Subject: Spindle for our next router

Hello,

We build CNC routers for furniture panels, plastics, composites and aluminium sections. For the next machine we need a water-cooled motor spindle that changes its own tools from a magazine. We will fit 300 a year.

Tools are HSK-F63 to DIN 69893-6, marked for 24,000 rpm. We want 13 kW continuously from 10,000 to 24,000 rpm. Cutters push sideways with up to 900 N at the tool's face, and up-cut cutters pull with up to 700 N. The holder must be drawn in with at least 10 kN and stay held if the air fails. The control must know whether a tool is clamped, and the speed.

The spindle has a bay 170 mm square and 620 mm long, not counting cables and their plugs, and may weigh 40 kg. Our slide takes six M8 screws in two rows 120 mm apart, at 60 mm pitch, and two 8 mm dowels 60 mm apart in line with one row, midway between its screws. Dust hoods and angle heads centre on a 100 mm nose and bolt to eight M6 threads on a 120 mm circle.

The inverter gives 380 V, 35 A and up to 1,000 Hz. The machine supplies 5 L/min of water at 25 °C and no more than 4 bar in 8 mm tube, and dry air in 6 mm tube, nominally 6 bar but 5 at the end of a long line. There are no hydraulics. Fine dust is everywhere, and nobody will lubricate bearings between overhauls.

Works cost should stay under €5,500, and special tooling must pay for itself within two years. Our spindle works turns, mills, grinds, winds and balances; suppliers cover castings, forgings, extrusions, pressings, mouldings, sheet metal, heat treatment, coatings and electronics.

Regards,
Head of purchasing, router division

# The design

## What the cut and the tool change ask

13 kW at 10,000 rpm is 12.4 N m. I rate the motor at 14.5 kW and 14.7 N m at 9,450 rpm, and the turning parts for 26,000 rpm.

The front bearing pair is centred 59 mm behind the tool's face and 250 mm ahead of the rear pair. A 900 N side force therefore loads the front pair with 900 × 309/250 = 1.1 kN and the rear pair with 0.2 kN. Tool changes bring a second case: kilonewtons along the shaft, at standstill.

## Main choices

| Question | Chosen | Rejected, and why |
|---|---|---|
| Motor place | between the bearings | Behind them, the 3.3 kg rotor hangs about 100 mm out on the shaft's end, which lowers its first bending speed |
| Poles | four, 800 Hz at 24,000 rpm | Six need 1,200 Hz, above the inverter's limit. Two need a yoke of about 15.5 mm instead of 9.5, taking 6 of the slot's 11.5 mm |
| Front bearings | 50 mm bore, rated 28,000 rpm | 60 × 95 mm: at equal ball speed, 28,000 × 65/77.5 = 23,500 rpm |
| Lubrication | grease for life | Oil-air needs a dosing unit on every machine, against the cost aim |
| Release | two 80 mm pistons in line | One gives 2.5 kN at 5 bar; the springs need 2.7 |
| Body | milled aluminium | Iron adds about 7 kg in the front block alone, giving 42 kg. An aluminium casting needs a pattern and still all the boring |

## Holding the tool without air

Eighty disc springs pull a hollow drawbar. Its cone spreads six segments behind the 30° shoulder inside the shank. With a 10° wedge and friction of 0.1 (5.7°), 2.3 kN of spring force gives 2.3 / (tan 15.7° × tan 35.7°) = 11.4 kN.

The stack is 172 mm long free, 141 on a tool and 135 released. Released, it has used 37 of its 52 mm to flat, or 71%, which is as far as I want discs to work.

The geometry that multiplies force also multiplies error. A length error between claw and hook shifts the drawbar at least 1/(tan 30° × tan 10°) ≈ 10 times as far. Shaft groove and segment hooks are therefore ground to ±0.02 mm.

## Letting go at 5 bar

The rear piston works on its full 80 mm face, the front one on its face less the 28 mm rod. At 6 bar that is 3.0 + 2.6 = 5.6 kN, and 4.7 kN at 5 bar, against 2.7 kN of spring. The rest frees a sticking taper. A single piston of equal force would need a 110 mm bore, which cuts into the cable ducts that begin 53.5 mm from the axis.

The pistons travel 10.5 mm: 1.5 mm of running gap, then the drawbar's 9. A switch must see them at home before the spindle may start.

## Sparing the balls

The front tandem pair takes the push of the cut. The rear pair faces it, in a sleeve that slides as the shaft grows. Eight springs, each with ten working coils of 1.5 mm wire (18.8 N/mm), are pressed 7.5 mm together. They push the sleeve back with 8 × 18.8 × 7.5 = 1,130 N, and the preload hardly changes with temperature.

The release force would overcome that preload and press on the balls. Instead the shaft gives way 0.2 mm, then a collar on its front lock nut lands on the ring nut in the nose.

## Heat, water and dust

The motor's 125 mm core sits in an aluminium sleeve with a five-turn helical channel, 9 × 4 mm. At 5 L/min the water runs at 2.3 m/s. For an estimated 1.3 kW of loss it warms by 3.7 K. Two O-rings at each end straddle a leak hole, so a failed seal shows outside before water reaches the winding.

At the front, air leaves through a 0.3 mm gap round a flinger, ahead of the bearings. The motor space breathes through a porous plug.

## A body that can be bored

The body is 150 mm square and parts at a flush seam 190 mm from its front face. The front block holds the stator, the rear one the pistons and terminals. Four M6 × 140 screws join them. Water and air cross the seam in straight drillings with O-rings. A ledge at the top rear carries all six tube fittings. One front corner is notched, and the two flange holes before it are blanked.

## Pieces and processes at 300 a year

| Pieces | Material | Process and what it asks |
|---|---|---|
| Housings, plate, service cover | 6061-T6 | milled, anodised; round inside corners, plugged straight drillings |
| Nose | 42CrMo4 | turned, flange milled, ground; bore, shoulder and spigot in one holding |
| Shaft | 16MnCr5 | turned, case-hardened, ground; reliefs, soft threads |
| Nuts, rotor sleeve, flinger, bearing shield | 42CrMo4 | turned; fits ground |
| Bearing spacers | 100Cr6 | turned, hardened, ground as a pair |
| Sliding sleeve, drawbar, tail nut | 31CrMoV9 | turned, nitrided, ground |
| Clamping cone; segments | H13; S7 | turned, hardened, ground; six segments cut from one ring |
| Stator and rotor cores | NO20; M270-35A | stamped; 625 stator sheets a core call for a tool |
| Rotor cage | copper, CuCr1Zr | sawn bars, turned rings, brazed |
| Cooling sleeve, cylinder, divider | 6061-T6 | turned, anodised |
| Pistons | 17-4PH, 303 | turned; standard seal grooves |
| Front cover, air lance | brass | turned |
| Encoder wheel; gripper spacer | C45; 42CrMo4 | turned, then hobbed; turned, then milled |
| Winding | copper | wound in place, impregnated |
| Preload springs; sensor bracket | spring steel; 304 | coiled; bent from sheet |

Bought: hybrid bearings, disc and garter springs, O-rings, sensors, encoder head, connectors, fittings, plugs and screws.

## Order of assembly

1. Wind the stator, shrink its sleeve on, fix it in the front block and shrink the bearing shield in.
2. Braze and balance the rotor.
3. Build nose, front bearings, shaft and rotor as one cartridge and slide it in from the front.
4. Add preload springs, sliding sleeve, rear bearings, encoder wheel and nut.
5. Fit the segments, then drawbar with discs, then the cone. Set the knock-out and lock it.
6. Fit the encoder head and drawbar sensor, build the pistons into the rear block and close the seam.
7. Fit the piston switch and board, wire up, run in, balance at both ends and close the service window.

## Check against the brief

| Target | Verdict |
|---|---|
| 300 a year, tooling repaid in two years | stamping tools are the main special tooling; payback not costed: their price must be set against the saving on 600 spindles |
| Bay 170 mm square, 620 mm long | met: 150 mm; 549 mm with the drawbar forward |
| 40 kg | met: about 35 kg |
| 13 kW, 10,000 to 24,000 rpm | pull-out power met by estimate, to be tested: 21 kW at 24,000 rpm. A seventh more turns would leave 16 kW there, too little reserve for 13 kW continuously. Leakage falls with the square of the turns, so this winding has 16 × (8/7)² = 21 kW. Continuous power is still open: heating at the higher flux has to be worked out |
| 24,000 rpm | met by the bearings, rated 28,000. Not yet shown for the other turning parts: the shaft's first bending speed with a tool and the rotor's stresses at 26,000 have to be worked out; running to be tested |
| 380 V, 35 A, 1,000 Hz | 800 Hz at 24,000 rpm, met; 34 A, to be tested |
| HSK-F63 | met by the socket's sizes: 63 mm face, 1:9.98 taper, 38 mm across at 5 mm depth |
| 10 kN pull, held without air | 11 kN calculated with good paste, to be tested. Missed when paste wears: 8.6 kN at a friction of 0.15. Stronger discs must give 2.3 × 10/8.6 = 2.7 kN on a tool; their size and life have to be worked out |
| 900 N sideways | 1.1 kN on the front pair; its life under this load has to be calculated, then tested |
| 700 N cutter pull | met by calculation with the spindle level, also together with 900 N sideways: to keep half the balls loaded, 1.1 kN on 15° bearings needs about 1.25 × 1.1 × tan 15° = 0.37 kN along the shaft. The preload leaves 1.13 − 0.7 = 0.43 kN on the front pair; 870 N would leave only 0.17. Missed with the tool down: the turning parts' 9 kg or so take another 0.09 and leave 0.34. The preload springs must then give 0.7 + 0.37 + 0.09 = 1.16 kN plus the tool's weight. To be tested, and bearing heat at this preload has to be worked out |
| Release at 5 bar | met: 4.7 kN against 2.7, or about 2.7 × 10/8.6 = 3.1 with stronger discs |
| Water supply | passages sized for 5 L/min; pressure loss and 4 bar tightness to be tested |
| Slide, nose and tubes | met: six M8 in rows 120 mm apart at 60 mm pitch, two 8 mm dowel holes 60 mm apart, eight M6 on a 120 mm circle, 100 mm nose, 8 and 6 mm fittings |
| Clamp and speed signals | provided; drawbar sensor taught on each finished spindle |
| Dust, no lubrication | air seal and greased bearings; life to be tested |
| €5,500 | not costed; grease, milled blocks and air release serve it. Shop hours and suppliers' prices have to be added up before release |

The model below still has the discs that give 2.3 kN on a tool, and they hold up its release. So do the preload springs and, until they are worked out, the heating of winding and bearings, the life of the front bearings, the strength and bending speed of the turning parts, and the costs.

Weak spots I accept:

- The pull depends on lubrication, so the gripper needs paste and regular gauging. The shortfall below 10 kN is not accepted: it stays open until the stronger discs are in.
- A cutter pulling more than the preload of 1.13 kN unloads the front balls even without side force.
- The sliding sleeve has only 0.02 mm of play and must stay clean.
- The corner notch leaves 2.1 mm of wall to the nose's bore, and 0.7 mm at its mouth.

design.py (build123d, millimetres) builds the pieces and their assembly, and ends with product, the parts list, where each made piece names the folder of its shop programs. Its other words: bodies: what moves as one, the first standing still; joins: how the copies of a body hold; joints: a tree, each at 0 in the pose drawn; holds_by: the pair that keeps a setting, or hand, or load; stops: copies that meet at the end of a range; followers: pushed along until they touch; springs: their two ends; order: each copy with the way it comes from, and how far; show: about six seconds of the product at work; stands: false if it is held, hung or bolted down; mounted: what a wall, door or bench holds; set: formed after fitting; part_of: the larger machine; yearly: how many are made in a year; spec: the ratings, loads, sizes and flows of such a product; harnesses: wires and cables with their ends, holds and runs, cut to length; tolerances: datums, sizes and fits that matter, by piece. Part 1 of 2:

FILE: design.py
"""Water-cooled motor spindle, 14.5 kW, 26,000 rpm, with an air-released HSK-F63 clamp.

Each piece has its z along the spindle, pointing rearward, and its y upward.
A name that ends in _AT is a station, counted from the front face of the housing.
"""
from collections import namedtuple
from math import cos, radians, sin, sqrt, tan

from build123d import *


# Body
BODY, LENGTH, STEP_AT, LEDGE = 150, 380, 328, 42
HALF = BODY / 2
EDGE = 0.3  # edges and hole mouths that a hand meets are broken so far; milled and drilled ones are drawn square
JOINT_AT = 190  # the body parts at a flush seam, so that it can be bored and filled
NOTCH, NOTCH_L, NOTCH_R = 36.5, 21, 10
INLET_AT, DRAIN_AT = 150, 12
LABEL_W, LABEL_L, LABEL_T, LABEL_R, LABEL_AT = 62, 28, 0.25, 2, 212
BOX, BOX_Y, BOX_AT = (132, 76, 10), -18, 320  # terminal pocket: width, height and corner
PLATE_W, PLATE_H, PLATE_R, PLATE_T = 144, 111, 6, 5  # sunk in the rear face
GASKET_OUT, GASKET_DEPTH, GASKET_CORD = 4, 1.2, 1.5  # O-ring round the pocket
PLATE_Y, PLATE_AT = (LEDGE - HALF) / 2, LENGTH - PLATE_T
WINDOW_AT, WINDOW, WINDOW_DEPTH = 225, (28, 64, 6), 13  # reaches drawbar sensor, encoder head and rear balancing screws
HATCH, HATCH_T, HATCH_SEAL_OUT = (42, 98, 6), 4, 3  # length, height and corner of its flush cover

# Nose
FACE_AT, FLINGER_AT, COVER_AT, NOSE_AT = -117, -116, -108.5, -105
NOSE_D, FLANGE_T, FLANGE_FLAT, FLANGE_R, UNIT_R = 100, 20, 78, 74.5, 60
FLINGER_D, FLINGER_L, COVER_R, BALANCE_R = 72, 12, 46, 27.25
COVER_L, COVER_GROOVE, LABYRINTH = 13, 7.5, 0.3  # sealing air leaves through this gap
SPIGOT_D, SPIGOT_L, SPIGOT_SEAL, RECESS_D, RECESS_L = 113, 4, 1.4, 107, 4  # behind the flange

# Tool socket HSK-F63, DIN 69893-6: taper 1:9.98, 38 across at 5 behind the face
HSK_FACE, HSK_D, HSK_GAUGE, HSK_L, HSK_TAPER, MOUTH_D = 63, 38, 5, 25, 9.98, 43

# Bearings: a tandem pair of 7010 against a tandem pair of 7008, all four preloaded by the rear springs
Bearing = namedtuple("Bearing", "bore od width ball balls")
FRONT, REAR = Bearing(50, 80, 16, 7.9, 21), Bearing(40, 68, 15, 7.1, 19)
HEAD_D, HEAD_L, SPACER_L, SHOULDER_D, RING_THREAD, RING_L = 65, 26, 34, 73.5, 82, 16
FRONT_NUT_L, REAR_NUT_D, REAR_NUT_L = 21, 56, 11
LIFT = 0.2  # in a tool change the shaft gives way so far, then its front nut bears on the ring nut and spares the balls
FRONT_AT = FACE_AT + HEAD_L
SPACER_AT = FRONT_AT + FRONT.width
FRONT_NUT_AT = SPACER_AT + SPACER_L + FRONT.width
SHIELD_AT, SHIELD_RIM, SHIELD_COLLAR, SHIELD_SEAL = 174, 137.5, 3, 25
SLIDER_D, SLIDER_LIP, SLIDER_RIM, SLIDER_FLANGE, FLOAT, SLIDER_SEALS = 76, 3, 98, 5, 2, (4, 26)
SLIDER_PLAY = 0.02  # ground to suit the shield's bore, so that the sleeve still floats when its bearings are hot
SHIELD_L = SLIDER_LIP + 2 * REAR.width
SLIDER_L = SHIELD_L + FLOAT + SLIDER_FLANGE
REAR_AT, WHEEL_AT, WHEEL_L = SHIELD_AT + SLIDER_LIP, SHIELD_AT + SHIELD_L, 5
SHAFT_END_AT = WHEEL_AT + WHEEL_L + REAR_NUT_L
SPRINGS, SPRING_R, SPRING_D, SPRING_WIRE, SPRING_L, SPRING_FREE = 8, 44.5, 8, 1.5, 22, 29.5  # 1.13 kN: a cutter's pull and 0.4 more
SPRING_AT = WHEEL_AT + FLOAT - SPRING_L

# Four-pole induction motor in its water jacket
STATOR_D, STATOR_BORE, CORE_L, CORE_AT, AIR_GAP = 120, 76, 125, 25, 0.4
STATOR_SHRINK, ROTOR_D = 0.08, STATOR_BORE - 2 * AIR_GAP
SLOTS, SLOT_IN, SLOT_OUT, SLOT_MOUTH, TOOTH, LINER_T, CUFF = 36, 39, 50.5, 2, 2.7, 0.25, 3
KEY_TURN, KEY_AT, PIN_D = 55, 30, 4  # a pin keys the core: the shrink fit lets go if the sleeve reaches 80 C
COIL_D, COIL_BORE, COIL_L = 104, 78, 19
ROTOR_BORE, BARS, BAR_D, BAR_HOLE, BAR_R, SLIT, END_RING_L = 52, 28, 4.5, 4.6, 34.3, 1.5, 8
CARRIER_AT, CARRIER_L, CARRIER_RIM = -2, 172, 60  # the rotor's sleeve: oil pumped between its two lands floats it off the shaft
FRONT_LAND, REAR_LAND, LAND_L = 46.3, 46, 12
JACKET_D, JACKET_AT, JACKET_R = 134, 24, 63.4
JACKET_L = SHIELD_AT - JACKET_AT - 0.5
CHANNEL_D, CHANNEL_W, CHANNEL_LEAD, COLLECTOR_AT, OUTLET_AT = 126, 9, 16, 52, 70
WEEPS, SEAL_PITCH = (42, 164), 10  # two O-rings at each end of the jacket, with a way outdoors between them

# Tool clamp; depths count from the shaft's face
STROKE, KNOCK_OUT = 9, 10.5  # a tool holds the drawbar at 3; released, the tip stands KNOCK_OUT before the face
CLAW_Z, GARTER_Z, HOOK_Z, HOOK_L, WEB_Z, DRAWBAR_Z = 7, 32, 46, 6, 62, 44
HOOK_PLACE = 0.02  # ground, plus or minus: from the shaft's face to its groove, and from a segment's hook to its claw
SEGMENTS, SEGMENT_GAP, SEGMENT_D, HOOK_D, GARTER_D, GARTER_FREE = 6, 3.6, 28.8, 34.8, 26.4, 21
PAD_D, PAD_Z, WEDGE, RAMP, COLLAR_D, TIP_FLATS = 21, 12, 10, 35, 16, 17  # greased, wedge and claw make 11 kN of 2.3
GUIDE_D, GUIDE_T, LUG_W, LUG_H = 28, 3, 3, 2.2  # the gripper's spacer
DRAWBAR_D, DRAWBAR_L, AIR_BORE, STACK_BORE, GUIDE_PLAY = 14.2, 298, 4, 28.5, 0.03  # the close guide keeps the discs in balance
DISCS, DISC_D, DISC_T, DISC_FITTED = 80, 28, 1.5, 1.8  # 2.15 free: 2.3 kN on a tool, 2.7 kN released
LEAD_IN, LEAD_IN_L, LEAD_IN_R = 15, 3, 1  # slope, length and edges of the mouths for drawbar and tail seals, ISO 3601-2
TAIL_AT, TAIL_L, TARGET_D, TARGET_L = 204, 36.5, 22, 17
STACK_AT = TAIL_AT - DISCS * DISC_FITTED

# Tandem release cylinder, 5.6 kN at 6 bar
PISTON_D, PISTON_L, ROD_D, ROD_THREAD, PUSHER_D, LANCE_D, IDLE = 80, 9, 28, 24, 16, 8, 1.5
BARREL_D, CYLINDER_AT, CYLINDER_FLANGE, CYLINDER_RIM, SCREW_R = 96, 242.5, 6, 122, 55.5
PISTON_AT, DIVIDER_AT, DIVIDER_L, REAR_PISTON_AT, FLOOR_AT = 260, 270, 9, 289, 299
PUSHER_AT, LANCE_AT = TAIL_AT + TAIL_L + IDLE, FLOOR_AT - 17

# Ports G1/8, ISO 228, and the plugged cross drillings behind them
G18, G14 = (9.73, 0.907), (13.16, 1.337)
WATER_X, WATER_Y, AIR_X, AIR_Y, CLAMP_AT, RELEASE_AT, PLUG_SEAT = 57, 59.5, 30, 64, 259, 306, 4.5
PURGE_X, PURGE_XY, PURGE_AT, PURGE_R, VENT_R = 15, 51.5, 312, 45, 44  # sealing air and cylinder vent
CHAMFER_R = (HALF + FLANGE_FLAT / 2) / sqrt(2)

# Electrics
POWER_XY = (-46, -37)
SIGNAL_XY, ENCODER_XY = (40, -36), (4, 2)
WHEEL_MODULE, WHEEL_TEETH, ENCODER_TURN, ENCODER_W, MOUNT_R, MOUNT_Y, MOUNT_HOLE = 0.5, 128, 315, 20, 43, 6, 3.4
# The gap to the tail nut's taper reads 1.3 with no tool, 1.9 clamped and 3 released; the board is taught these
SENSOR_D, SENSOR_L, SENSOR_NUT, SENSOR_R, SENSOR_AT = 8, 30, 4, 14.6, 228.5
HOME_XY, HOME_GAP, HOME_HEAD = (-20, 12), 0.6, 8  # the spindle may run only while this switch sees the pistons at home
BRACKET_R, BRACKET_W, BRACKET_L, BRACKET_T, BRACKET_AT = 34, 20, 22, 2, SHIELD_AT + SLIDER_L
DUCT_R, DUCT_D, BUSH_L, LEAD_TURN, SIGNAL_TURN, BOND_TURN, LEAD_R, LEAD_HOLE = 59.5, 12, 10, 225, 335, 10, 52, 20
DUCTS = (LEAD_TURN, BOND_TURN, ENCODER_TURN, SIGNAL_TURN)
BOARD_W, BOARD_H, BOARD_T, BOARD_Y, STANDOFF_L = 68, 42, 1.6, -16, 8
BOARD_HOLES = [(x * (BOARD_W / 2 - 4), y * (BOARD_H / 2 - 4)) for x in (-1, 1) for y in (-1, 1)]
BOARD_PLUGS = {"J1": (16, 14), "J2": (-28, 0), "J3": (24, -4)}  # pin 1

Holes = namedtuple("Holes", "along places d depth counterbore tap pitch tap_depth ream", defaults=[None, 0, 0, 0, False])
COARSE = {2: 0.4, 3: 0.5, 4: 0.7, 5: 0.8, 6: 1, 8: 1.25}
AFT, FORE, UP, DOWN, LEFT, RIGHT = (0, 0, 1), (0, 0, -1), (0, 1, 0), (0, -1, 0), (-1, 0, 0), (1, 0, 0)


def tapped(along, places, size, length, depth=None, counterbore=None):
    d, pitch = size if isinstance(size, tuple) else (size, COARSE[size])
    return Holes(along, places, round(d - pitch + 0.01, 1), depth or length + 3 * pitch, counterbore, d, pitch, length)


def polar(r, angle, z=0):
    return r * cos(radians(angle)), r * sin(radians(angle)), z


def circle(r, count, z, start=0):
    return [polar(r, start + 360 * k / count, z) for k in range(count)]


def both_sides(x, heights, stations):
    return [(side * x, y, z) for side in (-1, 1) for y in heights for z in stations]


def taper(z):
    return HSK_D - (z - HSK_GAUGE) / HSK_TAPER, z


def wedge(z):
    return PAD_D - 2 * (z - PAD_Z) * tan(radians(WEDGE)), z


def groove(d, floor, z, width):
    return [(d, z), (floor, z), (floor, z + width), (d, z + width)]


def relief(d, z, width):
    """A ramped groove in a bore, so that O-rings pass a port without touching its edge."""
    return [(d, z - width / 2 - 2), (d + 2, z - width / 2), (d + 2, z + width / 2), (d, z + width / 2 + 2)]


def lead_in(d, z):
    """The sloped rear mouth of a bore that an O-ring is pushed into."""
    return [(d, z - LEAD_IN_L, -LEAD_IN_R), (d + 2 * LEAD_IN_L * tan(radians(LEAD_IN)), z, -LEAD_IN_R)]


def turned(outside, inside, mode=Mode.ADD):
    """Revolves two rows of corners, each (diameter, z) or (diameter, z, chamfer), front to rear; a negative chamfer is a radius."""
    corners = outside + inside[::-1]
    with BuildSketch(Plane.XZ) as section:
        Polygon(*[(d / 2, z) for d, z, *_ in corners], align=None)
        for d, z, *size in corners:
            if size:
                blunt = chamfer if size[0] > 0 else fillet
                blunt(section.vertices().sort_by_distance((d / 2, z))[0], abs(size[0]))
    revolve(section.sketch, Axis.Z, mode=mode)


def bored(wall):
    turned(wall, [(0, wall[0][1]), (0, wall[-1][1])], Mode.SUBTRACT)


def drill(features):
    for holes in features:
        with Locations(*[Plane(place, z_dir=-Vector(holes.along)) for place in holes.places]):
            Cylinder(holes.d / 2, holes.depth, align=BELOW, mode=Mode.SUBTRACT)
            for d, depth in filter(None, [holes.tap and (holes.tap, holes.tap_depth), holes.counterbore]):
                Cylinder(d / 2, depth, align=BELOW, mode=Mode.SUBTRACT)


def notch(r, angle, width, z, depth):
    """A round-ended slot from radius r out through the rim."""
    with BuildSketch(Plane.XY.offset(z)) as slot:
        with Locations(polar(r + 15, angle)):
            SlotCenterToCenter(30, width, rotation=angle)
    extrude(slot.sketch, depth, mode=Mode.SUBTRACT)


def grown(outline, margin):
    width, height, corner = outline
    return width + 2 * margin, height + 2 * margin, corner + margin


def pocket(plane, outline, depth, island=None):
    with BuildSketch(plane) as floor:
        RectangleRounded(*outline)
        if island:
            RectangleRounded(*island, mode=Mode.SUBTRACT)
    extrude(floor.sketch, depth, mode=Mode.SUBTRACT)


def hexagon(flats, z, height, mode=Mode.ADD):
    with BuildSketch(Plane.XY.offset(z)) as outline:
        RegularPolygon(flats / 2, 6, major_radius=False)
    extrude(outline.sketch, height, mode=mode)


ABOVE, BELOW = (Align.CENTER, Align.CENTER, Align.MIN), (Align.CENTER, Align.CENTER, Align.MAX)
FLANGE_TURNS = [corner + off for corner in (45, 135, 225, 315) for off in (-22.5, -11.25, 11.25, 22.5)]
BLANK_TURNS = [a for a in FLANGE_TURNS if abs(a - 135) < 20]  # before the notch: tapped in the flange
BOLT_TURNS = [a for a in FLANGE_TURNS if a not in BLANK_TURNS]
OCTAGON = [(x * cos(radians(a)) - y * sin(radians(a)), x * sin(radians(a)) + y * cos(radians(a)))
           for a in (0, 90, 180, 270) for x, y in ((HALF, -FLANGE_FLAT / 2), (HALF, FLANGE_FLAT / 2))]
TIE_AT, UPPER_TIES, LOWER_TIES = JOINT_AT + 128, (43.5, [67]), (66, [-65])
EARTHS = [(-48, 2, BOX_AT), (10, 13, BOX_AT), polar(56, 45, SHIELD_AT + SHIELD_L)]  # supply; both ends of the stator's bond
LID_SCREWS = (50, [30, -65])
BREATHERS = [(HALF, 1.5 - SPIGOT_D / 2, DRAIN_AT), (HALF, -6, DIVIDER_AT + DIVIDER_L + 0.5)]  # motor and cylinder

RELIEFS = [relief(JACKET_D, z, width) for z, width in ((WEEPS[0], 2.5), (OUTLET_AT, 8), (INLET_AT, 8), (WEEPS[1], 2.5))]
HOUSING_BORE = [(SPIGOT_D + 2 * SPIGOT_SEAL, 0), (SPIGOT_D, SPIGOT_SEAL), (SPIGOT_D, JACKET_AT), (JACKET_D, JACKET_AT),
                *sum(RELIEFS, []), (JACKET_D, JOINT_AT - 2), (JACKET_D + 1.4, JOINT_AT)]
HOUSING_HOLES = [
    Holes(FORE, [(-WATER_X, WATER_Y, JOINT_AT)], 6, JOINT_AT - INLET_AT + 4, (10, 1.2)),  # water in
    Holes(FORE, [(WATER_X, WATER_Y, JOINT_AT)], 6, JOINT_AT - OUTLET_AT + 4, (10, 1.2)),  # water out
    Holes(FORE, [(PURGE_XY, PURGE_XY, JOINT_AT)], 3, JOINT_AT, (7, 1.2)),  # sealing air
    tapped(RIGHT, [(-HALF, WATER_Y, INLET_AT)], G14, 14.6, 17, (23, PLUG_SEAT)),
    Holes(RIGHT, [(-HALF, WATER_Y, INLET_AT)], 7, 55),
    tapped(LEFT, [(HALF, WATER_Y, OUTLET_AT)], G18, 13, 14.5, (14.5, PLUG_SEAT)),
    Holes(LEFT, [(HALF, WATER_Y, OUTLET_AT)], 7, 55),
    tapped(AFT, [polar(FLANGE_R, a) for a in BOLT_TURNS], 6, 14),
    tapped(DOWN, both_sides(70, [HALF], (58, 169)), 6, 9),
    tapped(DOWN, [(0, HALF, DRAIN_AT)], 6, 9, 20),  # plugged ways into the winding space, opened to drain condensate
    tapped(RIGHT, [(-HALF, 0, DRAIN_AT)], 6, 9, 20),
    Holes(AFT, circle(JACKET_R, 4, 0, 10), 3.4, JACKET_AT + 1, (6.5, JACKET_AT - 18)),
    tapped(FORE, both_sides(*UPPER_TIES, [JOINT_AT]) + both_sides(*LOWER_TIES, [JOINT_AT]), 6, 14),
    Holes(LEFT, [(HALF, 0, z) for z in WEEPS], 2, HALF - JACKET_D / 2),  # a leaking jacket seal shows here
    tapped(LEFT, [BREATHERS[0]], G18, 8, 10),  # the motor space breathes and drains at its lowest point
    Holes(LEFT, [BREATHERS[0]], 4, HALF),
    tapped(UP, both_sides(60, [-HALF], (35, 95, 155)), 8, 16),  # foot, 120 x 60
    Holes(UP, [(60, -HALF, z) for z in (65, 125)], 8, 12, ream=True),  # dowels ISO 8734, 8 H7
]


def make_housing():
    with BuildPart() as housing:
        Box(BODY, BODY, JOINT_AT, align=ABOVE)
        with BuildSketch():
            with Locations((-HALF, HALF)):
                RectangleRounded(2 * NOTCH, 2 * NOTCH, NOTCH_R)
        extrude(amount=NOTCH_L, mode=Mode.SUBTRACT)
        bored(HOUSING_BORE)
        drill(HOUSING_HOLES)
    return housing.part


STEP_Z, BOX_Z, PLATE_Z, REAR_L = (at - JOINT_AT for at in (STEP_AT, BOX_AT, PLATE_AT, LENGTH))
CLAMP_Z, RELEASE_Z, PURGE_Z, FLOOR_Z = (at - JOINT_AT for at in (CLAMP_AT, RELEASE_AT, PURGE_AT, FLOOR_AT))
CAVITY_L, BARREL_Z = CYLINDER_AT + CYLINDER_FLANGE - JOINT_AT, DIVIDER_AT + DIVIDER_L - JOINT_AT
COLLAR_Z, FLANGE_SEAL_Z = SHIELD_COLLAR + 0.2, CAVITY_L + 1.8
REAR_BORE = [(SHIELD_RIM + 0.5, 0), (SHIELD_RIM + 0.5, COLLAR_Z), (JACKET_D + 1.4, COLLAR_Z), (JACKET_D, COLLAR_Z + 2),
             (JACKET_D, CAVITY_L), (BARREL_D + 6.8, CAVITY_L), (BARREL_D + 6.8, FLANGE_SEAL_Z), (BARREL_D + 1.4, FLANGE_SEAL_Z),
             (BARREL_D, FLANGE_SEAL_Z + 1), *relief(BARREL_D, CLAMP_Z, 4.5), (BARREL_D, BARREL_Z), (PISTON_D + 2, BARREL_Z),
             (PISTON_D, BARREL_Z + 1), (PISTON_D, FLOOR_Z)]
PLATE_SEAT = (PLATE_W + 0.4, PLATE_H + 0.4, PLATE_R)
BOX_RIM = Plane((0, BOX_Y, PLATE_Z))
HATCH_SEAT = Plane((HALF - HATCH_T, 0, WINDOW_AT - JOINT_AT), x_dir=AFT, z_dir=RIGHT)
OPENINGS = [(BOX_RIM, BOX, PLATE_AT - BOX_AT, GASKET_OUT), (HATCH_SEAT, WINDOW, WINDOW_DEPTH, HATCH_SEAL_OUT)]  # each in an O-ring
HATCH_SCREWS = [(x, y) for x in (-12, 12) for y in (-42, 42)]
AIR_PORTS = {"release": (-AIR_X, AIR_Y), "cleaning": (0, AIR_Y), "clamp": (AIR_X, AIR_Y), "sealing": (PURGE_X, PURGE_XY)}
TOP_PLUGS = both_sides(AIR_X, [HALF], [CLAMP_Z]) + [(-AIR_X, HALF, RELEASE_Z)]
VENT = (*BREATHERS[1][:2], BREATHERS[1][2] - JOINT_AT)
REAR_HOLES = [
    tapped(FORE, [(*xy, STEP_Z) for xy in AIR_PORTS.values()] + both_sides(WATER_X, [WATER_Y], [STEP_Z]), G18, 8.5, 10.5),
    tapped(DOWN, TOP_PLUGS, 6, 7.5, 9.5),
    tapped(DOWN, [(0, HALF, RELEASE_Z)], 5, 7.5, 9),
    tapped(LEFT, [(HALF, PURGE_XY, PURGE_Z)], 5, 7.5, 9),
    Holes(AFT, both_sides(WATER_X, [WATER_Y], [0]), 6, STEP_Z),  # water
    Holes(FORE, [(x, AIR_Y, STEP_Z) for x in (-AIR_X, 0)], 3.5, STEP_Z - RELEASE_Z + 3),
    Holes(DOWN, [(x, HALF, RELEASE_Z) for x in (-AIR_X, 0)], 4, HALF + 1),  # release and cleaning air
    Holes(AFT, [(-AIR_X, 12, FLOOR_Z)], 5, 13),
    Holes(AFT, [(0, 0, FLOOR_Z)], 7, 10, ream=True),  # seat of the lance
    Holes(FORE, [(AIR_X, AIR_Y, STEP_Z)], 3.5, STEP_Z - CLAMP_Z + 3),
    Holes(DOWN, both_sides(AIR_X, [HALF], [CLAMP_Z]), 4, 42),  # clamp air and its gauge port
    Holes(FORE, [(PURGE_X, PURGE_XY, STEP_Z)], 6, STEP_Z - PURGE_Z + 3),
    Holes(LEFT, [(HALF, PURGE_XY, PURGE_Z)], 4, HALF - PURGE_X),
    Holes(AFT, [(PURGE_XY, PURGE_XY, 0)], 3, PURGE_Z),  # sealing air
    tapped(LEFT, [VENT], G18, 8, 10),  # the rear stage vents outdoors
    Holes(LEFT, [VENT], 4, HALF - VENT_R + 1),
    tapped(LEFT, [tuple(HATCH_SEAT.from_local_coords(xy)) for xy in HATCH_SCREWS], 4, 9.5),
    Holes(AFT, [polar(DUCT_R, angle) for angle in DUCTS], DUCT_D, BOX_Z + 1),
    *[Holes(FORE, both_sides(*ties, [z]), 6.6, z, (11, JOINT_AT + z - TIE_AT))
      for ties, z in ((UPPER_TIES, STEP_Z), (LOWER_TIES, PLATE_Z))],
    tapped(AFT, circle(SCREW_R, 4, CAVITY_L), 5, 12),
    tapped(FORE, both_sides(*LID_SCREWS, [PLATE_Z]), 4, 9),
    tapped(FORE, [(x, y + BOARD_Y, BOX_Z) for x, y in BOARD_HOLES], 3, 7),
    tapped(FORE, [(x, y, BOX_Z) for x, y, _ in EARTHS[:2]], 5, 11.5),
    tapped(FORE, [(*HOME_XY, BOX_Z)], (SENSOR_D, 1), 12, BOX_Z - FLOOR_Z + 1),
]


def make_rear_housing():
    with BuildPart() as housing:
        Box(BODY, BODY, REAR_L, align=ABOVE)
        with Locations((0, LEDGE + HALF, STEP_Z)):
            Box(BODY, BODY, BODY, align=ABOVE, mode=Mode.SUBTRACT)
        bored(REAR_BORE)
        pocket(Plane((0, PLATE_Y, PLATE_Z)), PLATE_SEAT, PLATE_T)
        pocket(HATCH_SEAT, grown(HATCH, 0.2), HATCH_T)
        for rim, opening, depth, seal in OPENINGS:
            pocket(rim, opening, -depth)
            pocket(rim, grown(opening, seal + 1), -GASKET_DEPTH, grown(opening, seal - 1))
        drill(REAR_HOLES)
    return housing.part


HATCH_HOLES, COUNTERSINK = Holes(FORE, [(*xy, HATCH_T) for xy in HATCH_SCREWS], 4.5, HATCH_T + 1), 9


def make_service_cover():
    with BuildPart() as cover:
        with BuildSketch():
            RectangleRounded(*HATCH)
        extrude(amount=HATCH_T)
        with Locations(*HATCH_HOLES.places):
            CounterSinkHole(HATCH_HOLES.d / 2, COUNTERSINK / 2, counter_sink_angle=90)
    return cover.part


POWER_SCREWS = [(x, y) for x in (-17.5, 17.5) for y in (-17.5, 17.5)]
POWER_CUTOUT, POWER_FLANGE, POWER_RECESS = 30.4, 3.6, (35.4, 1.5)
PLATE_HOLES = [
    Holes(FORE, both_sides(*LID_SCREWS, [PLATE_T]), 4.5, PLATE_T + 1),
    tapped(FORE, [(POWER_XY[0] + x, POWER_XY[1] + y, PLATE_T) for x, y in POWER_SCREWS], 3, PLATE_T + 1),
    tapped(FORE, [(*SIGNAL_XY, PLATE_T), (*ENCODER_XY, PLATE_T)], (16, 1.5), PLATE_T + 3),
]


def make_connector_plate():
    with BuildPart() as plate:
        with BuildSketch():
            with Locations((0, PLATE_Y)):
                RectangleRounded(PLATE_W, PLATE_H, PLATE_R)
        extrude(amount=PLATE_T)
        with Locations((*POWER_XY, PLATE_T)):
            CounterBoreHole(POWER_CUTOUT / 2, POWER_RECESS[0] / 2, POWER_RECESS[1])
        drill(PLATE_HOLES)
    return plate.part


def make_label():
    with BuildPart() as label:
        with BuildSketch():
            RectangleRounded(LABEL_W, LABEL_L, LABEL_R)
        extrude(amount=LABEL_T)
    return label.part


FLANGE_BLANK, FLANGE_SEAT, PURGE_SLOT = 170, (10.5, 6.5), (5, 7)
NOSE_HOLES = [
    Holes(AFT, [polar(FLANGE_R, a, -FLANGE_T) for a in BOLT_TURNS], 6.6, FLANGE_T + 1, FLANGE_SEAT),
    tapped(AFT, [polar(FLANGE_R, a, -FLANGE_T) for a in BLANK_TURNS], 6, FLANGE_T + 2, counterbore=FLANGE_SEAT),
    tapped(AFT, circle(UNIT_R, 8, -FLANGE_T, 22.5), 6, 8, 10.5),  # for add-on units
    tapped(AFT, circle(COVER_R, 6, NOSE_AT), 2, 5.5),
    Holes(polar(-1, 135), [polar(CHAMFER_R, 135, -FLANGE_T / 2)], 4.5, 34),  # well for a bearing thermometer
    Holes(AFT, [polar(PURGE_R, 45, NOSE_AT)], 3, 2 - NOSE_AT - FLANGE_T / 2),  # sealing air
    tapped(polar(-1, 45), [polar(CHAMFER_R, 45, -FLANGE_T / 2)], 4, 5.2, CHAMFER_R - PURGE_R),
    Holes(FORE, [(PURGE_XY, PURGE_XY, 0)], 3, FLANGE_T / 2, (7, 1.2)),
]


def make_nose_blank():
    rim, thread_at = FLANGE_BLANK, FRONT_NUT_AT + 5
    with BuildPart() as nose:
        turned([(NOSE_D, NOSE_AT, 0.3), (NOSE_D, -FLANGE_T), (rim, -FLANGE_T), (rim, 0), (SPIGOT_D - 0.02, 0),
                (SPIGOT_D - 0.02, SPIGOT_L, 0.5)],
               [(FRONT.od, NOSE_AT, 0.5), *groove(FRONT.od, SHOULDER_D, FRONT_AT - 4, 4), (FRONT.od, thread_at - 4, 0.8),
                (RING_THREAD + 0.6, thread_at - 4), (RING_THREAD + 0.6, thread_at), (RING_THREAD, thread_at),
                (RING_THREAD, -RECESS_L), (RECESS_D, -RECESS_L), (RECESS_D, SPIGOT_L, 0.5)])
        fillet(nose.edges().sort_by_distance((0, NOSE_D / 2, -FLANGE_T))[0], 2)
    return nose.part


def make_nose():
    with BuildPart() as nose:
        add(make_nose_blank())
        with BuildSketch():
            Circle(FLANGE_BLANK)
            Polygon(*OCTAGON, mode=Mode.SUBTRACT)
        extrude(amount=-FLANGE_T, mode=Mode.SUBTRACT)
        with BuildSketch(Plane.XY.offset(NOSE_AT)):  # leads the sealing air to the cover
            with Locations(polar(PURGE_R - 5, 45)):
                SlotCenterToCenter(10, PURGE_SLOT[0], rotation=45)
        extrude(amount=PURGE_SLOT[1], mode=Mode.SUBTRACT)
        drill(NOSE_HOLES)
    return nose.part


COVER_HOLES = [Holes(AFT, circle(COVER_R, 6, 0), 2.4, 4, (4.2, 2.1)),
               *[Holes(polar(-1, a), [polar(FRONT.od / 2 - 2, a, COVER_GROOVE + 1.5)], 2, 4.5) for a in (0, 90, 180, 270)]]


def make_front_cover():
    rim, spigot = NOSE_AT - COVER_AT, FRONT.od - 0.04
    mouth, bore, step = FLINGER_D + 2 * LABYRINTH, HEAD_D + 2 * LABYRINTH, FLINGER_AT + FLINGER_L + 0.5 - COVER_AT
    with BuildPart() as cover:
        turned([(NOSE_D, 0, 0.8), (NOSE_D, rim), (spigot, rim), *groove(spigot, FRONT.od - 4, COVER_GROOVE, 3), (spigot, COVER_L, 0.5)],
               [(mouth, 0, 1.5), (mouth, step), (bore, step), *groove(bore, 70, COVER_GROOVE, 3), (bore, COVER_L)])
        drill(COVER_HOLES)
    return cover.part


def make_flinger():
    with BuildPart() as flinger:
        turned([(FLINGER_D, 0, 1.5), (FLINGER_D, FLINGER_L, 0.5)], [(HSK_FACE, 0), (HSK_FACE, FLINGER_L, 0.5)])
    return flinger.part


FLINGER_SEAT, LAND_GRIP, BEARING_GRIP = HSK_FACE + 0.04, 0.04, 0.01  # fits that stay tight at top speed
UNDERCUT, RELIEF = 0.6, 2.4  # run-outs for the wheel and the thread tool
SHAFT_L, CARRIER_Z, REAR_Z, STACK_Z = (at - FACE_AT for at in (SHAFT_END_AT, CARRIER_AT, REAR_AT, STACK_AT))
FLINGER_Z, HEEL_Z = FLINGER_AT + FLINGER_L - FACE_AT, HOOK_Z + HOOK_L
FRONT_THREAD = (FRONT_NUT_AT - FACE_AT + 1.5, FRONT_NUT_AT - FACE_AT + FRONT_NUT_L - 1)  # M50x1.5, for the lock nut
REAR_THREAD = (WHEEL_AT + WHEEL_L - FACE_AT + 2, SHAFT_L)  # M40x1.5, for the lock nut
SHAFT_HOLES = [tapped(AFT, circle(BALANCE_R, 12, 0, 15), 3, 6), Holes(AFT, circle(BALANCE_R, 2, 0), 4, 6)]


def journal(size, shoulder, thread_from):
    seat = size.bore + BEARING_GRIP
    return [*groove(seat, size.bore - UNDERCUT, shoulder, 2)[1:], *groove(seat, size.bore - RELIEF, thread_from - 3, 3)[:3],
            (size.bore, thread_from)]


def make_shaft():
    front, rear, step, end = FRONT_LAND + LAND_GRIP, REAR_LAND + LAND_GRIP, CARRIER_Z + LAND_L, CARRIER_Z + CARRIER_L
    with BuildPart() as shaft:
        turned([(FLINGER_SEAT, 0, 0.3), (FLINGER_SEAT, FLINGER_Z), (HEAD_D, FLINGER_Z), (HEAD_D, HEAD_L, 2),
                *journal(FRONT, HEAD_L, FRONT_THREAD[0]), (FRONT.bore, FRONT_THREAD[1] - 1), (48, FRONT_THREAD[1]), (48, CARRIER_Z),
                (front, CARRIER_Z), (front, step), (rear, step + 1), (rear, end), (45.5, end + 1), (45.5, REAR_Z),
                *journal(REAR, REAR_Z, REAR_THREAD[0]), (REAR.bore, SHAFT_L, 1)],
               [(MOUTH_D, 0), taper(1.4), taper(HSK_L), (37, HSK_L), (37, HSK_L + 2.5), (30, HSK_L + 2.5),
                *groove(30, HOOK_D + 0.2, HOOK_Z, HOOK_L)[:3], *groove(COLLAR_D + 1, GUIDE_D, HEEL_Z, GUIDE_T)[1:], (COLLAR_D + 1, WEB_Z),
                (DRAWBAR_D, WEB_Z, EDGE), *lead_in(DRAWBAR_D, STACK_Z), (STACK_BORE, STACK_Z), *lead_in(STACK_BORE, SHAFT_L)])
        roots = [(FRONT.bore - UNDERCUT, HEAD_L), (REAR.bore - UNDERCUT, REAR_Z),
                 *[(size.bore - RELIEF, z - w) for size, (z, _) in ((FRONT, FRONT_THREAD), (REAR, REAR_THREAD)) for w in (0, 3)]]
        fillet([shaft.edges().sort_by_distance((0, d / 2, z))[0] for d, z in roots], 0.6)
        drill(SHAFT_HOLES)
    return shaft.part


def make_ring(od, bore, length, edge=0.3):
    with BuildPart() as ring:
        Cylinder(od / 2, length, align=ABOVE)
        Hole(bore / 2)
        if edge:
            chamfer(ring.edges().filter_by(GeomType.CIRCLE), edge)
    return ring.part


def make_inner_spacer():  # ground with the outer spacer
    return make_ring(58, FRONT.bore + 0.03, SPACER_L)


def make_outer_spacer():
    return make_ring(FRONT.od - 0.05, 70, SPACER_L)


RING_SLOT = (6, 3)


def make_ring_nut():  # M82x1.5, clamps the outer rings
    with BuildPart() as nut:
        turned([(FRONT.od - 0.5, 0, 0.3), (FRONT.od - 0.5, 4), (RING_THREAD, 5.25), (RING_THREAD, RING_L, 1)],
               [(SHOULDER_D, 0, 0.3), (SHOULDER_D, RING_L, 0.3)])
        for angle in (0, 90, 180, 270):
            notch(30, angle, RING_SLOT[0], RING_L, -RING_SLOT[1])
    return nut.part


FRONT_NUT_HOLES = [Holes(FORE, circle(30.5, 4, FRONT_NUT_L), 4, 5)]  # for a pin spanner
REAR_NUT_HOLES = [Holes(FORE, circle(24, 4, REAR_NUT_L, 15), 4, 4),
                  *[tapped(polar(-1, a), [polar(REAR_NUT_D / 2, a, 7)], 3, 4) for a in range(0, 360, 30)]]


def make_front_lock_nut():  # M50x1.5; its collar takes the release force
    body, collar, stop = 70, FRONT.od - 1, RING_L + LIFT
    with BuildPart() as nut:
        turned([(60, 0), (body, 5), (body, stop), (collar, stop), (collar, FRONT_NUT_L, 0.5)], [(FRONT.bore, 0), (FRONT.bore, FRONT_NUT_L)])
        drill(FRONT_NUT_HOLES)
    return nut.part


def make_rear_lock_nut():  # M40x1.5; its radial threads are the rear balancing plane
    with BuildPart() as nut:
        turned([(REAR_NUT_D, z, 0.5) for z in (0, REAR_NUT_L)], [(REAR.bore, z) for z in (0, REAR_NUT_L)])
        drill(REAR_NUT_HOLES)
    return nut.part


JACKET_HOLES = [tapped(AFT, circle(JACKET_R, 4, 0, 10), 3, 8),
                Holes(polar(-1, KEY_TURN), [polar(JACKET_D / 2, KEY_TURN, KEY_AT - JACKET_AT)], PIN_D, 8)]
JACKET_SEALS = [weep + side * SEAL_PITCH / 2 for weep in WEEPS for side in (-1, 1)]
CORE_STOP = CORE_AT + CORE_L - JACKET_AT


def make_cooling_sleeve():
    d, first, last = JACKET_D - 0.18, OUTLET_AT - JACKET_AT, INLET_AT - JACKET_AT  # the core takes 0.07 of the play, anodising 0.05
    seals = [groove(d, JACKET_D - 5, at - JACKET_AT - 2, 4) for at in JACKET_SEALS]
    outlet = groove(d, CHANNEL_D - 0.4, COLLECTOR_AT - JACKET_AT, OUTLET_AT + 5 - COLLECTOR_AT)
    inlet = groove(d, CHANNEL_D - 0.4, last - 5, 10)
    with BuildPart() as sleeve:
        turned([(d - 1.4, 0), (d, 2), *seals[0], *seals[1], *outlet, *inlet, *seals[2], *seals[3], (d, JACKET_L, 0.5)],
               [(STATOR_D, 0, 0.5), (STATOR_D, CORE_STOP), (STATOR_D - 3, CORE_STOP), (STATOR_D - 3, JACKET_L, 0.5)])
        with BuildLine() as path:
            Helix(CHANNEL_LEAD, CHANNEL_LEAD, JACKET_D / 2)
        with BuildSketch(Plane.XZ):
            with Locations((JACKET_D / 2, 0)):
                Rectangle(JACKET_D - CHANNEL_D, CHANNEL_W)
        one_turn = sweep(path=path.line, is_frenet=True, mode=Mode.PRIVATE)
        for z in range(first, last, CHANNEL_LEAD):
            add(Pos(0, 0, z) * one_turn, mode=Mode.SUBTRACT)
        drill(JACKET_HOLES)
    return sleeve.part


def slot_corners(inset=0):
    """A stator slot between parallel teeth, made smaller all round by inset."""
    side = [(r, r * tan(radians(180 / SLOTS)) - TOOTH / 2 - inset) for r in (SLOT_IN + inset, SLOT_OUT - inset)]
    return [(r, -w) for r, w in side] + side[::-1]


def make_stator_core(stock=0):
    with BuildPart() as core:
        with BuildSketch():
            Circle((STATOR_D + STATOR_SHRINK) / 2 + stock)
            Circle(STATOR_BORE / 2, mode=Mode.SUBTRACT)
            with PolarLocations(0, SLOTS):
                Polygon(*slot_corners(), align=None, mode=Mode.SUBTRACT)
            with PolarLocations(STATOR_BORE / 2, SLOTS):
                Rectangle(4, SLOT_MOUTH, mode=Mode.SUBTRACT)
            with PolarLocations(STATOR_D / 2, 1, KEY_TURN):
                Rectangle(4.4, PIN_D + 0.3, mode=Mode.SUBTRACT)
        extrude(amount=CORE_L)
    return core.part


def make_slot_liner():  # liner and closing strip as one sleeve
    with BuildPart() as liner:
        with BuildSketch():
            Polygon(*slot_corners(), align=None)
            Polygon(*slot_corners(LINER_T), align=None, mode=Mode.SUBTRACT)
        extrude(amount=CORE_L + 2 * CUFF)
    return liner.part


def make_winding():  # three phases in star, with taped end turns, as one solid
    with BuildPart() as winding:
        with BuildSketch(Plane.XY.offset(-CUFF - 4)):
            with PolarLocations(0, SLOTS):
                Polygon(*slot_corners(LINER_T), align=None)
        extrude(amount=CORE_L + 2 * CUFF + 8)
        with Locations((0, 0, -COIL_L), (0, 0, CORE_L + CUFF)):
            add(make_ring(COIL_D, COIL_BORE, COIL_L - CUFF, 0))
        rims = winding.edges().filter_by(GeomType.CIRCLE).group_by(SortBy.RADIUS)[-1].sort_by(Axis.Z)
        chamfer([rims[0], rims[-1]], 3.5)
    return winding.part


def make_rotor_core(stock=0):  # the slits keep the leakage low, for power at high speed
    with BuildPart() as core:
        with BuildSketch():
            Circle(ROTOR_D / 2 + stock)
            Circle(ROTOR_BORE / 2 - stock, mode=Mode.SUBTRACT)
            with PolarLocations(BAR_R, BARS):
                Circle(BAR_HOLE / 2, mode=Mode.SUBTRACT)
                Rectangle(BAR_HOLE, SLIT, align=(Align.MIN, Align.CENTER), mode=Mode.SUBTRACT)
        extrude(amount=CORE_L)
    return core.part


def make_rotor_bar(swaged=True):  # a chisel run along the slit spreads it tight in its hole
    with BuildPart() as bar:
        Cylinder(BAR_D / 2, CORE_L + 2 * END_RING_L, align=ABOVE)
        if swaged:
            with Locations((0, 0, END_RING_L)):
                Cylinder(BAR_HOLE / 2, CORE_L, align=ABOVE)
            with Locations((BAR_HOLE / 2, 0, END_RING_L)):
                Box(1.5, 1, CORE_L, align=ABOVE, mode=Mode.SUBTRACT)
    return bar.part


END_RING_BORE = ROTOR_BORE + 0.1
END_RING_HOLES = [Holes(FORE, circle(BAR_R, BARS, END_RING_L), BAR_HOLE, END_RING_L + 0.5)]


def make_end_ring():  # centred by the rotor sleeve
    with BuildPart() as ring:
        add(make_ring(STATOR_BORE - 1, END_RING_BORE, END_RING_L))
        drill(END_RING_HOLES)
    return ring.part


CARRIER_COLLAR = CORE_AT - END_RING_L - CARRIER_AT
OIL_PORTS = [tapped(polar(-1, a), [polar(CARRIER_RIM / 2, a, LAND_L + 2.5)], 4, 5, 8) for a in (0, 180)]  # feed and bleed


def make_rotor_sleeve():
    seat, step = ROTOR_BORE + 0.06, CARRIER_L - LAND_L
    with BuildPart() as sleeve:
        turned([(CARRIER_RIM, 0, 0.5), (CARRIER_RIM, CARRIER_COLLAR), *groove(seat, ROTOR_BORE - UNDERCUT, CARRIER_COLLAR, 2)[1:],
                (seat, CARRIER_L, 0.8)],
               [(FRONT_LAND, 0, 0.3), (FRONT_LAND, step - 1), (REAR_LAND, step), (REAR_LAND, CARRIER_L, 0.3)])
        drill(OIL_PORTS)
    return sleeve.part


def mounts(angle, z):
    return [tuple(Vector(MOUNT_R, y, z).rotate(Axis.Z, angle)) for y in (-MOUNT_Y, MOUNT_Y)]


SHIELD_HOLES = [Holes(FORE, [(0, SPRING_R, SHIELD_L)], PIN_D, 10), tapped(FORE, [(*EARTHS[2][:2], SHIELD_L)], 5, 11.5),
                tapped(FORE, mounts(ENCODER_TURN, SHIELD_L), 3, 8),
                Holes(FORE, [polar(LEAD_R, LEAD_TURN + a, SHIELD_L) for a in (-90, -45, 0, 45, 135)], LEAD_HOLE, SHIELD_L + 1)]  # leads, puller
SPRING_POCKETS = Holes(FORE, circle(SPRING_R, SPRINGS, SHIELD_L, 180 / SPRINGS), SPRING_D + 0.5, SPRING_L - FLOAT)
SHIELD_SEAT = JOINT_AT - SHIELD_AT


def make_bearing_shield():  # shrunk into the housing up to its collar
    seat, pilot, back = JACKET_D + 0.05, JACKET_D - 0.05, SHIELD_SEAT + SHIELD_COLLAR
    with BuildPart() as shield:
        turned([(seat, 0, 1), (seat, SHIELD_SEAT), (SHIELD_RIM, SHIELD_SEAT), (SHIELD_RIM, back), (pilot, back),
                *groove(pilot, JACKET_D - 5, SHIELD_SEAL - 2, 4), (pilot, SHIELD_L, 1)], [(SLIDER_D, 0, 0.5), (SLIDER_D, SHIELD_L, 0.8)])
        drill([*SHIELD_HOLES, SPRING_POCKETS])
    return shield.part


SLIDER_HOLES = [tapped(FORE, mounts(0, SLIDER_L), 3, SLIDER_FLANGE + 1), Holes(FORE, [(0, SPRING_R, SLIDER_L)], PIN_D + 0.8, SLIDER_FLANGE + 1)]
SLIDER_GROOVE = SLIDER_D - 2.5
GATE_R, GATE_W, GATE_DEPTH = 25, ENCODER_W + 2, SLIDER_FLANGE + FLOAT + 1.5  # the encoder head looks through the gate


def make_sliding_sleeve():  # floats with the shaft's growth, on grease between two O-rings that damp it
    d, neck = SLIDER_D - SLIDER_PLAY, SLIDER_L - SLIDER_FLANGE
    front_seal, rear_seal = (groove(d, SLIDER_GROOVE, z - 1, 2) for z in SLIDER_SEALS)
    with BuildPart() as sleeve:
        turned([(d, 0, 0.5), *front_seal, *rear_seal, *groove(d, SLIDER_D - 1, neck - 2, 2)[:3], (SLIDER_RIM, neck), (SLIDER_RIM, SLIDER_L, 0.5)],
               [(60, 0, 0.5), (60, SLIDER_LIP), (REAR.od, SLIDER_LIP), (REAR.od, SLIDER_L, 0.5)])
        notch(GATE_R, ENCODER_TURN, GATE_W, SLIDER_L, -GATE_DEPTH)
        drill(SLIDER_HOLES)
    return sleeve.part


WHEEL_D, WHEEL_HUB, INDEX_L, INDEX_W = WHEEL_MODULE * (WHEEL_TEETH + 2), 1, 3, 2  # one short tooth is the reference mark
WHEEL_ROOT = WHEEL_D / 2 - 2.25 * WHEEL_MODULE


def make_encoder_wheel():  # its hobbed flanks are drawn straight
    tip, narrow, wide, back = WHEEL_D / 2 + 0.2 * WHEEL_MODULE, 0.35 * WHEEL_MODULE, 1.27 * WHEEL_MODULE, WHEEL_L + INDEX_L
    with BuildPart() as wheel:
        turned([(48, 0), (48, WHEEL_HUB), (WHEEL_D, WHEEL_HUB), (WHEEL_D, back)],
               [(REAR.bore + 0.02, 0, 0.3), (REAR.bore + 0.02, WHEEL_L, 0.3), (REAR_NUT_D + 1, WHEEL_L), (REAR_NUT_D + 1, back)])
        with BuildSketch():
            with PolarLocations(0, WHEEL_TEETH, 180 / WHEEL_TEETH):
                Polygon((WHEEL_ROOT, -narrow), (tip, -wide), (tip, wide), (WHEEL_ROOT, narrow), align=None)
        extrude(amount=back, mode=Mode.SUBTRACT)
        notch(WHEEL_ROOT + INDEX_W / 2, 0, INDEX_W, back, -INDEX_L)
    return wheel.part


BRACKET_HOLE, SENSOR_Z = SENSOR_D + 0.5, SENSOR_AT - BRACKET_AT


def make_switch_bracket():  # rides on the sliding sleeve, and so follows the shaft
    r, t = BRACKET_R, BRACKET_T
    with BuildPart() as bracket:
        with BuildSketch(Plane.XZ) as side:
            Polygon((r, 0), (SLIDER_RIM / 2, 0), (SLIDER_RIM / 2, t), (r + t, t), (r + t, BRACKET_L), (r, BRACKET_L), align=None)
            fillet(side.vertices().sort_by_distance((r, 0))[0], 2 * t)
            fillet(side.vertices().sort_by_distance((r + t, t))[0], t)
        extrude(amount=BRACKET_W / 2, both=True)
        drill([Holes(AFT, mounts(0, 0), MOUNT_HOLE, t), Holes(RIGHT, [(r, 0, SENSOR_Z)], BRACKET_HOLE, t)])
    return bracket.part


CLAW_FLATS, CLAW_END, GARTER_ROUND, HOOK_ROUND = 29.5, 16, 2.5, 0.5  # the flats take off the corners that would jam in a shank's mouth
SEGMENT_END, KEYWAY_W, KEYWAY_Z = HEEL_Z - 0.25, LUG_W + 0.2, HEEL_Z - LUG_H - 1
HEEL_BORE, HEEL_END = COLLAR_D + 0.1, HEEL_Z - 1.1


def make_gripper_segment():  # the claw meets the 30 degree shoulder of DIN 69893, 29 across at 14.13
    claw, neck, crest, bore, toe = 31.2, 26, 13.75, 18.6, CLAW_Z + 1.5
    tilt = 1  # on a tool it leans in so far, and pad and hook lie flat
    with BuildPart() as segment:
        turned([(28, CLAW_Z), (claw, CLAW_Z + 3), (claw, crest), (neck, crest + (claw - neck) / 2 * tan(radians(30))),
                (neck, 26), (SEGMENT_D, 29), (SEGMENT_D, HOOK_Z), (HOOK_D, HOOK_Z + (HOOK_D - SEGMENT_D) / 2 * tan(radians(tilt)), 0.3),
                (HOOK_D - 1.2, SEGMENT_END)],
               [(24, CLAW_Z), (PAD_D + 2 * (PAD_Z - toe) * tan(radians(WEDGE + tilt)), toe), (PAD_D, PAD_Z), (PAD_D, 14.5), (bore, 18),
                (bore, HOOK_Z - 3), (HEEL_BORE, HOOK_Z), (HEEL_BORE, HEEL_END), (HOOK_D - 2, SEGMENT_END)])
        fillet(segment.edges().sort_by_distance((0, SEGMENT_D / 2, HOOK_Z))[0], HOOK_ROUND)
        with Locations((0, 0, GARTER_Z)):
            Torus(GARTER_D / 2 + GARTER_ROUND, GARTER_ROUND, mode=Mode.SUBTRACT)
        with BuildSketch():
            Circle(HOOK_D)
            RegularPolygon(CLAW_FLATS / 2, SEGMENTS, major_radius=False, mode=Mode.SUBTRACT)
        extrude(amount=CLAW_END, mode=Mode.SUBTRACT)
        for side in (-1, 1):
            split(bisect_by=Plane((0, 0, 0), z_dir=polar(1, side * (90 - 180 / SEGMENTS))).offset(SEGMENT_GAP / 2))
        notch(0, 0, KEYWAY_W, KEYWAY_Z, HOOK_L)
    return segment.part


def make_gripper_spacer():  # its lugs keep the segments evenly apart; with the cone off, each slides inward and lifts out
    with BuildPart() as spacer:
        Cylinder(GUIDE_D / 2, GUIDE_T, align=ABOVE)
        with PolarLocations(GUIDE_D / 2, SEGMENTS):
            Box(GUIDE_D / 2, LUG_W, LUG_H, align=BELOW)
        turned([(GUIDE_D - 0.1, -LUG_H), (GUIDE_D - 0.1, GUIDE_T, 0.5)], [(COLLAR_D + 1, z) for z in (-LUG_H, GUIDE_T)], Mode.INTERSECT)
    return spacer.part


TIP_Z, TIP_L, TIP_BORE, CONE_THREAD_Z = STROKE - KNOCK_OUT, 6, 10.5, 34


def make_clamping_cone():
    head, knee, neck, collar = wedge(TIP_Z + TIP_L + 1), wedge(14), 13.7, COLLAR_D
    with BuildPart() as cone:
        turned([(20, TIP_Z), (20, TIP_Z + TIP_L), (head[0], TIP_Z + TIP_L, EDGE), head, knee,
                (neck, knee[1] + (knee[0] - neck) / 2 / tan(radians(RAMP))), (neck, 41), (collar, 43), (collar, WEB_Z, 0.3)],
               [(TIP_BORE, TIP_Z), (TIP_BORE, CONE_THREAD_Z), (10, CONE_THREAD_Z), (10, WEB_Z)])
        with BuildSketch(Plane.XY.offset(TIP_Z)):
            Circle(12)
            RegularPolygon(TIP_FLATS / 2, 6, major_radius=False, rotation=30, mode=Mode.SUBTRACT)
        extrude(amount=TIP_L, mode=Mode.SUBTRACT)
    return cone.part


STUD_L, TAIL_STUD_L, DRAWBAR_SEAL, DRAWBAR_GROOVE = 21, 15, 36, 11.8


def make_drawbar():  # M10x1 for the cone, M12x1 for the tail nut
    d, tail = DRAWBAR_D - GUIDE_PLAY, DRAWBAR_L - TAIL_STUD_L
    with BuildPart() as bar:
        turned([(10, 0, 0.8), *groove(10, 8.6, STUD_L - 2, 2)[:3], (d, STUD_L, 0.5), *groove(d, DRAWBAR_GROOVE, DRAWBAR_SEAL, 2),
                (d, tail, 0.3), *groove(12, 10.6, tail, 2)[1:], (12, DRAWBAR_L, 0.8)], [(AIR_BORE, 0), (AIR_BORE, DRAWBAR_L)])
    return bar.part


TAIL_SEAT, TAIL_THREAD_Z, TAIL_SEAL = FACE_AT + DRAWBAR_Z + DRAWBAR_L - TAIL_STUD_L - TAIL_AT, 23, 10
TAIL_HOLES = [Holes(FORE, circle(8, 2, TAIL_L), 3, 4)]  # for a pin spanner


def make_tail_nut():  # spring seat, with a taper for the drawbar sensor
    d = STACK_BORE - GUIDE_PLAY
    with BuildPart() as nut:
        turned([(d, 0, 0.2), *groove(d, 26, TAIL_SEAL, 2), (d, TAIL_L - TARGET_L), (TARGET_D, TAIL_L)],
               [(DRAWBAR_D, 0, 0.3), (DRAWBAR_D, TAIL_SEAT), (12, TAIL_SEAT), (12, TAIL_THREAD_Z), (11, TAIL_THREAD_Z),
                (11, TAIL_THREAD_Z + 3), (AIR_BORE, TAIL_THREAD_Z + 4.3), (AIR_BORE, TAIL_L)])
        drill(TAIL_HOLES)
    return nut.part


CYLINDER_L, CYLINDER_FLOOR = DIVIDER_AT - CYLINDER_AT, PISTON_AT - STROKE - IDLE - 0.5 - CYLINDER_AT
BARREL_SEAL, GLAND_Z, SEAL_W = 21.5, 1.6, 3.2
RIM_T = CYLINDER_FLANGE - 0.1  # the flange stands clear, so its screws clamp the divider
CYLINDER_HOLES = [Holes(AFT, circle(SCREW_R, 4, 0), 5.5, CYLINDER_FLANGE + 1)]
CLAMP_HOLES = [Holes(polar(-1, a), [polar(BARREL_D / 2, a, 9.2)], 2, 9) for a in (30, 150, 270)]

def make_cylinder():
    d, land = BARREL_D - 0.08, CYLINDER_FLANGE + 2
    with BuildPart() as cylinder:
        turned([(CYLINDER_RIM, 0, 0.5), (CYLINDER_RIM, RIM_T), (d, RIM_T), *groove(d, BARREL_D - 4, land, 11),
                *groove(d, BARREL_D - 4, BARREL_SEAL, SEAL_W), (d, CYLINDER_L, 0.8)],
               [(PUSHER_D, 0), *groove(PUSHER_D, PUSHER_D + 4.2, GLAND_Z, SEAL_W), (PUSHER_D, CYLINDER_FLOOR),
                (PISTON_D, CYLINDER_FLOOR), (PISTON_D, CYLINDER_L, 0.8)])
        for angle in DUCTS:
            notch(DUCT_R, angle, DUCT_D + 1, 0, CYLINDER_FLANGE)
        drill(CYLINDER_HOLES + CLAMP_HOLES)
    return cylinder.part


DIVIDER_SEAL = 3.2


def make_divider():
    d = BARREL_D - 0.08
    with BuildPart() as divider:
        turned([(d, 0, 0.5), *groove(d, BARREL_D - 4, DIVIDER_SEAL, SEAL_W), (d, DIVIDER_L, 0.5)],
               [(ROD_D, 0, 0.5), *groove(ROD_D, ROD_D + 4.2, DIVIDER_SEAL, SEAL_W), (ROD_D, DIVIDER_L - 1),
                (2 * VENT_R + 3, DIVIDER_L - 1), (2 * VENT_R + 3, DIVIDER_L)])
    return divider.part


PISTON_SEAL, PILOT_L, ROD_PLAY, PISTON_LAND = 3.5, 2, 0.08, PISTON_D - 0.3  # rod and pusher guide; the rims stay off the bores
ROD_Z, ROD_L = REAR_PISTON_AT + PILOT_L - PISTON_AT, FLOOR_AT - PISTON_AT - 0.5
SOCKET_Z, BOSS_D, BOSS_SLOT = LANCE_AT - PISTON_AT - 2, 36, 6
PISTON_RIM = [(PISTON_D - 2, 0), (PISTON_D - 2, 2), (PISTON_LAND, 2.5), *groove(PISTON_LAND, PISTON_D - 5, PISTON_SEAL, 4),
              (PISTON_LAND, PISTON_L, 0.3)]
ROD_HOLES = [Holes(FORE, circle(7.5, 2, ROD_L), 3, ROD_L - PISTON_L),  # release air to the front stage
             *[Holes(polar(-1, a), [polar(12.5, a, PISTON_L + 1.5)], 2.5, 5) for a in (0, 180)]]
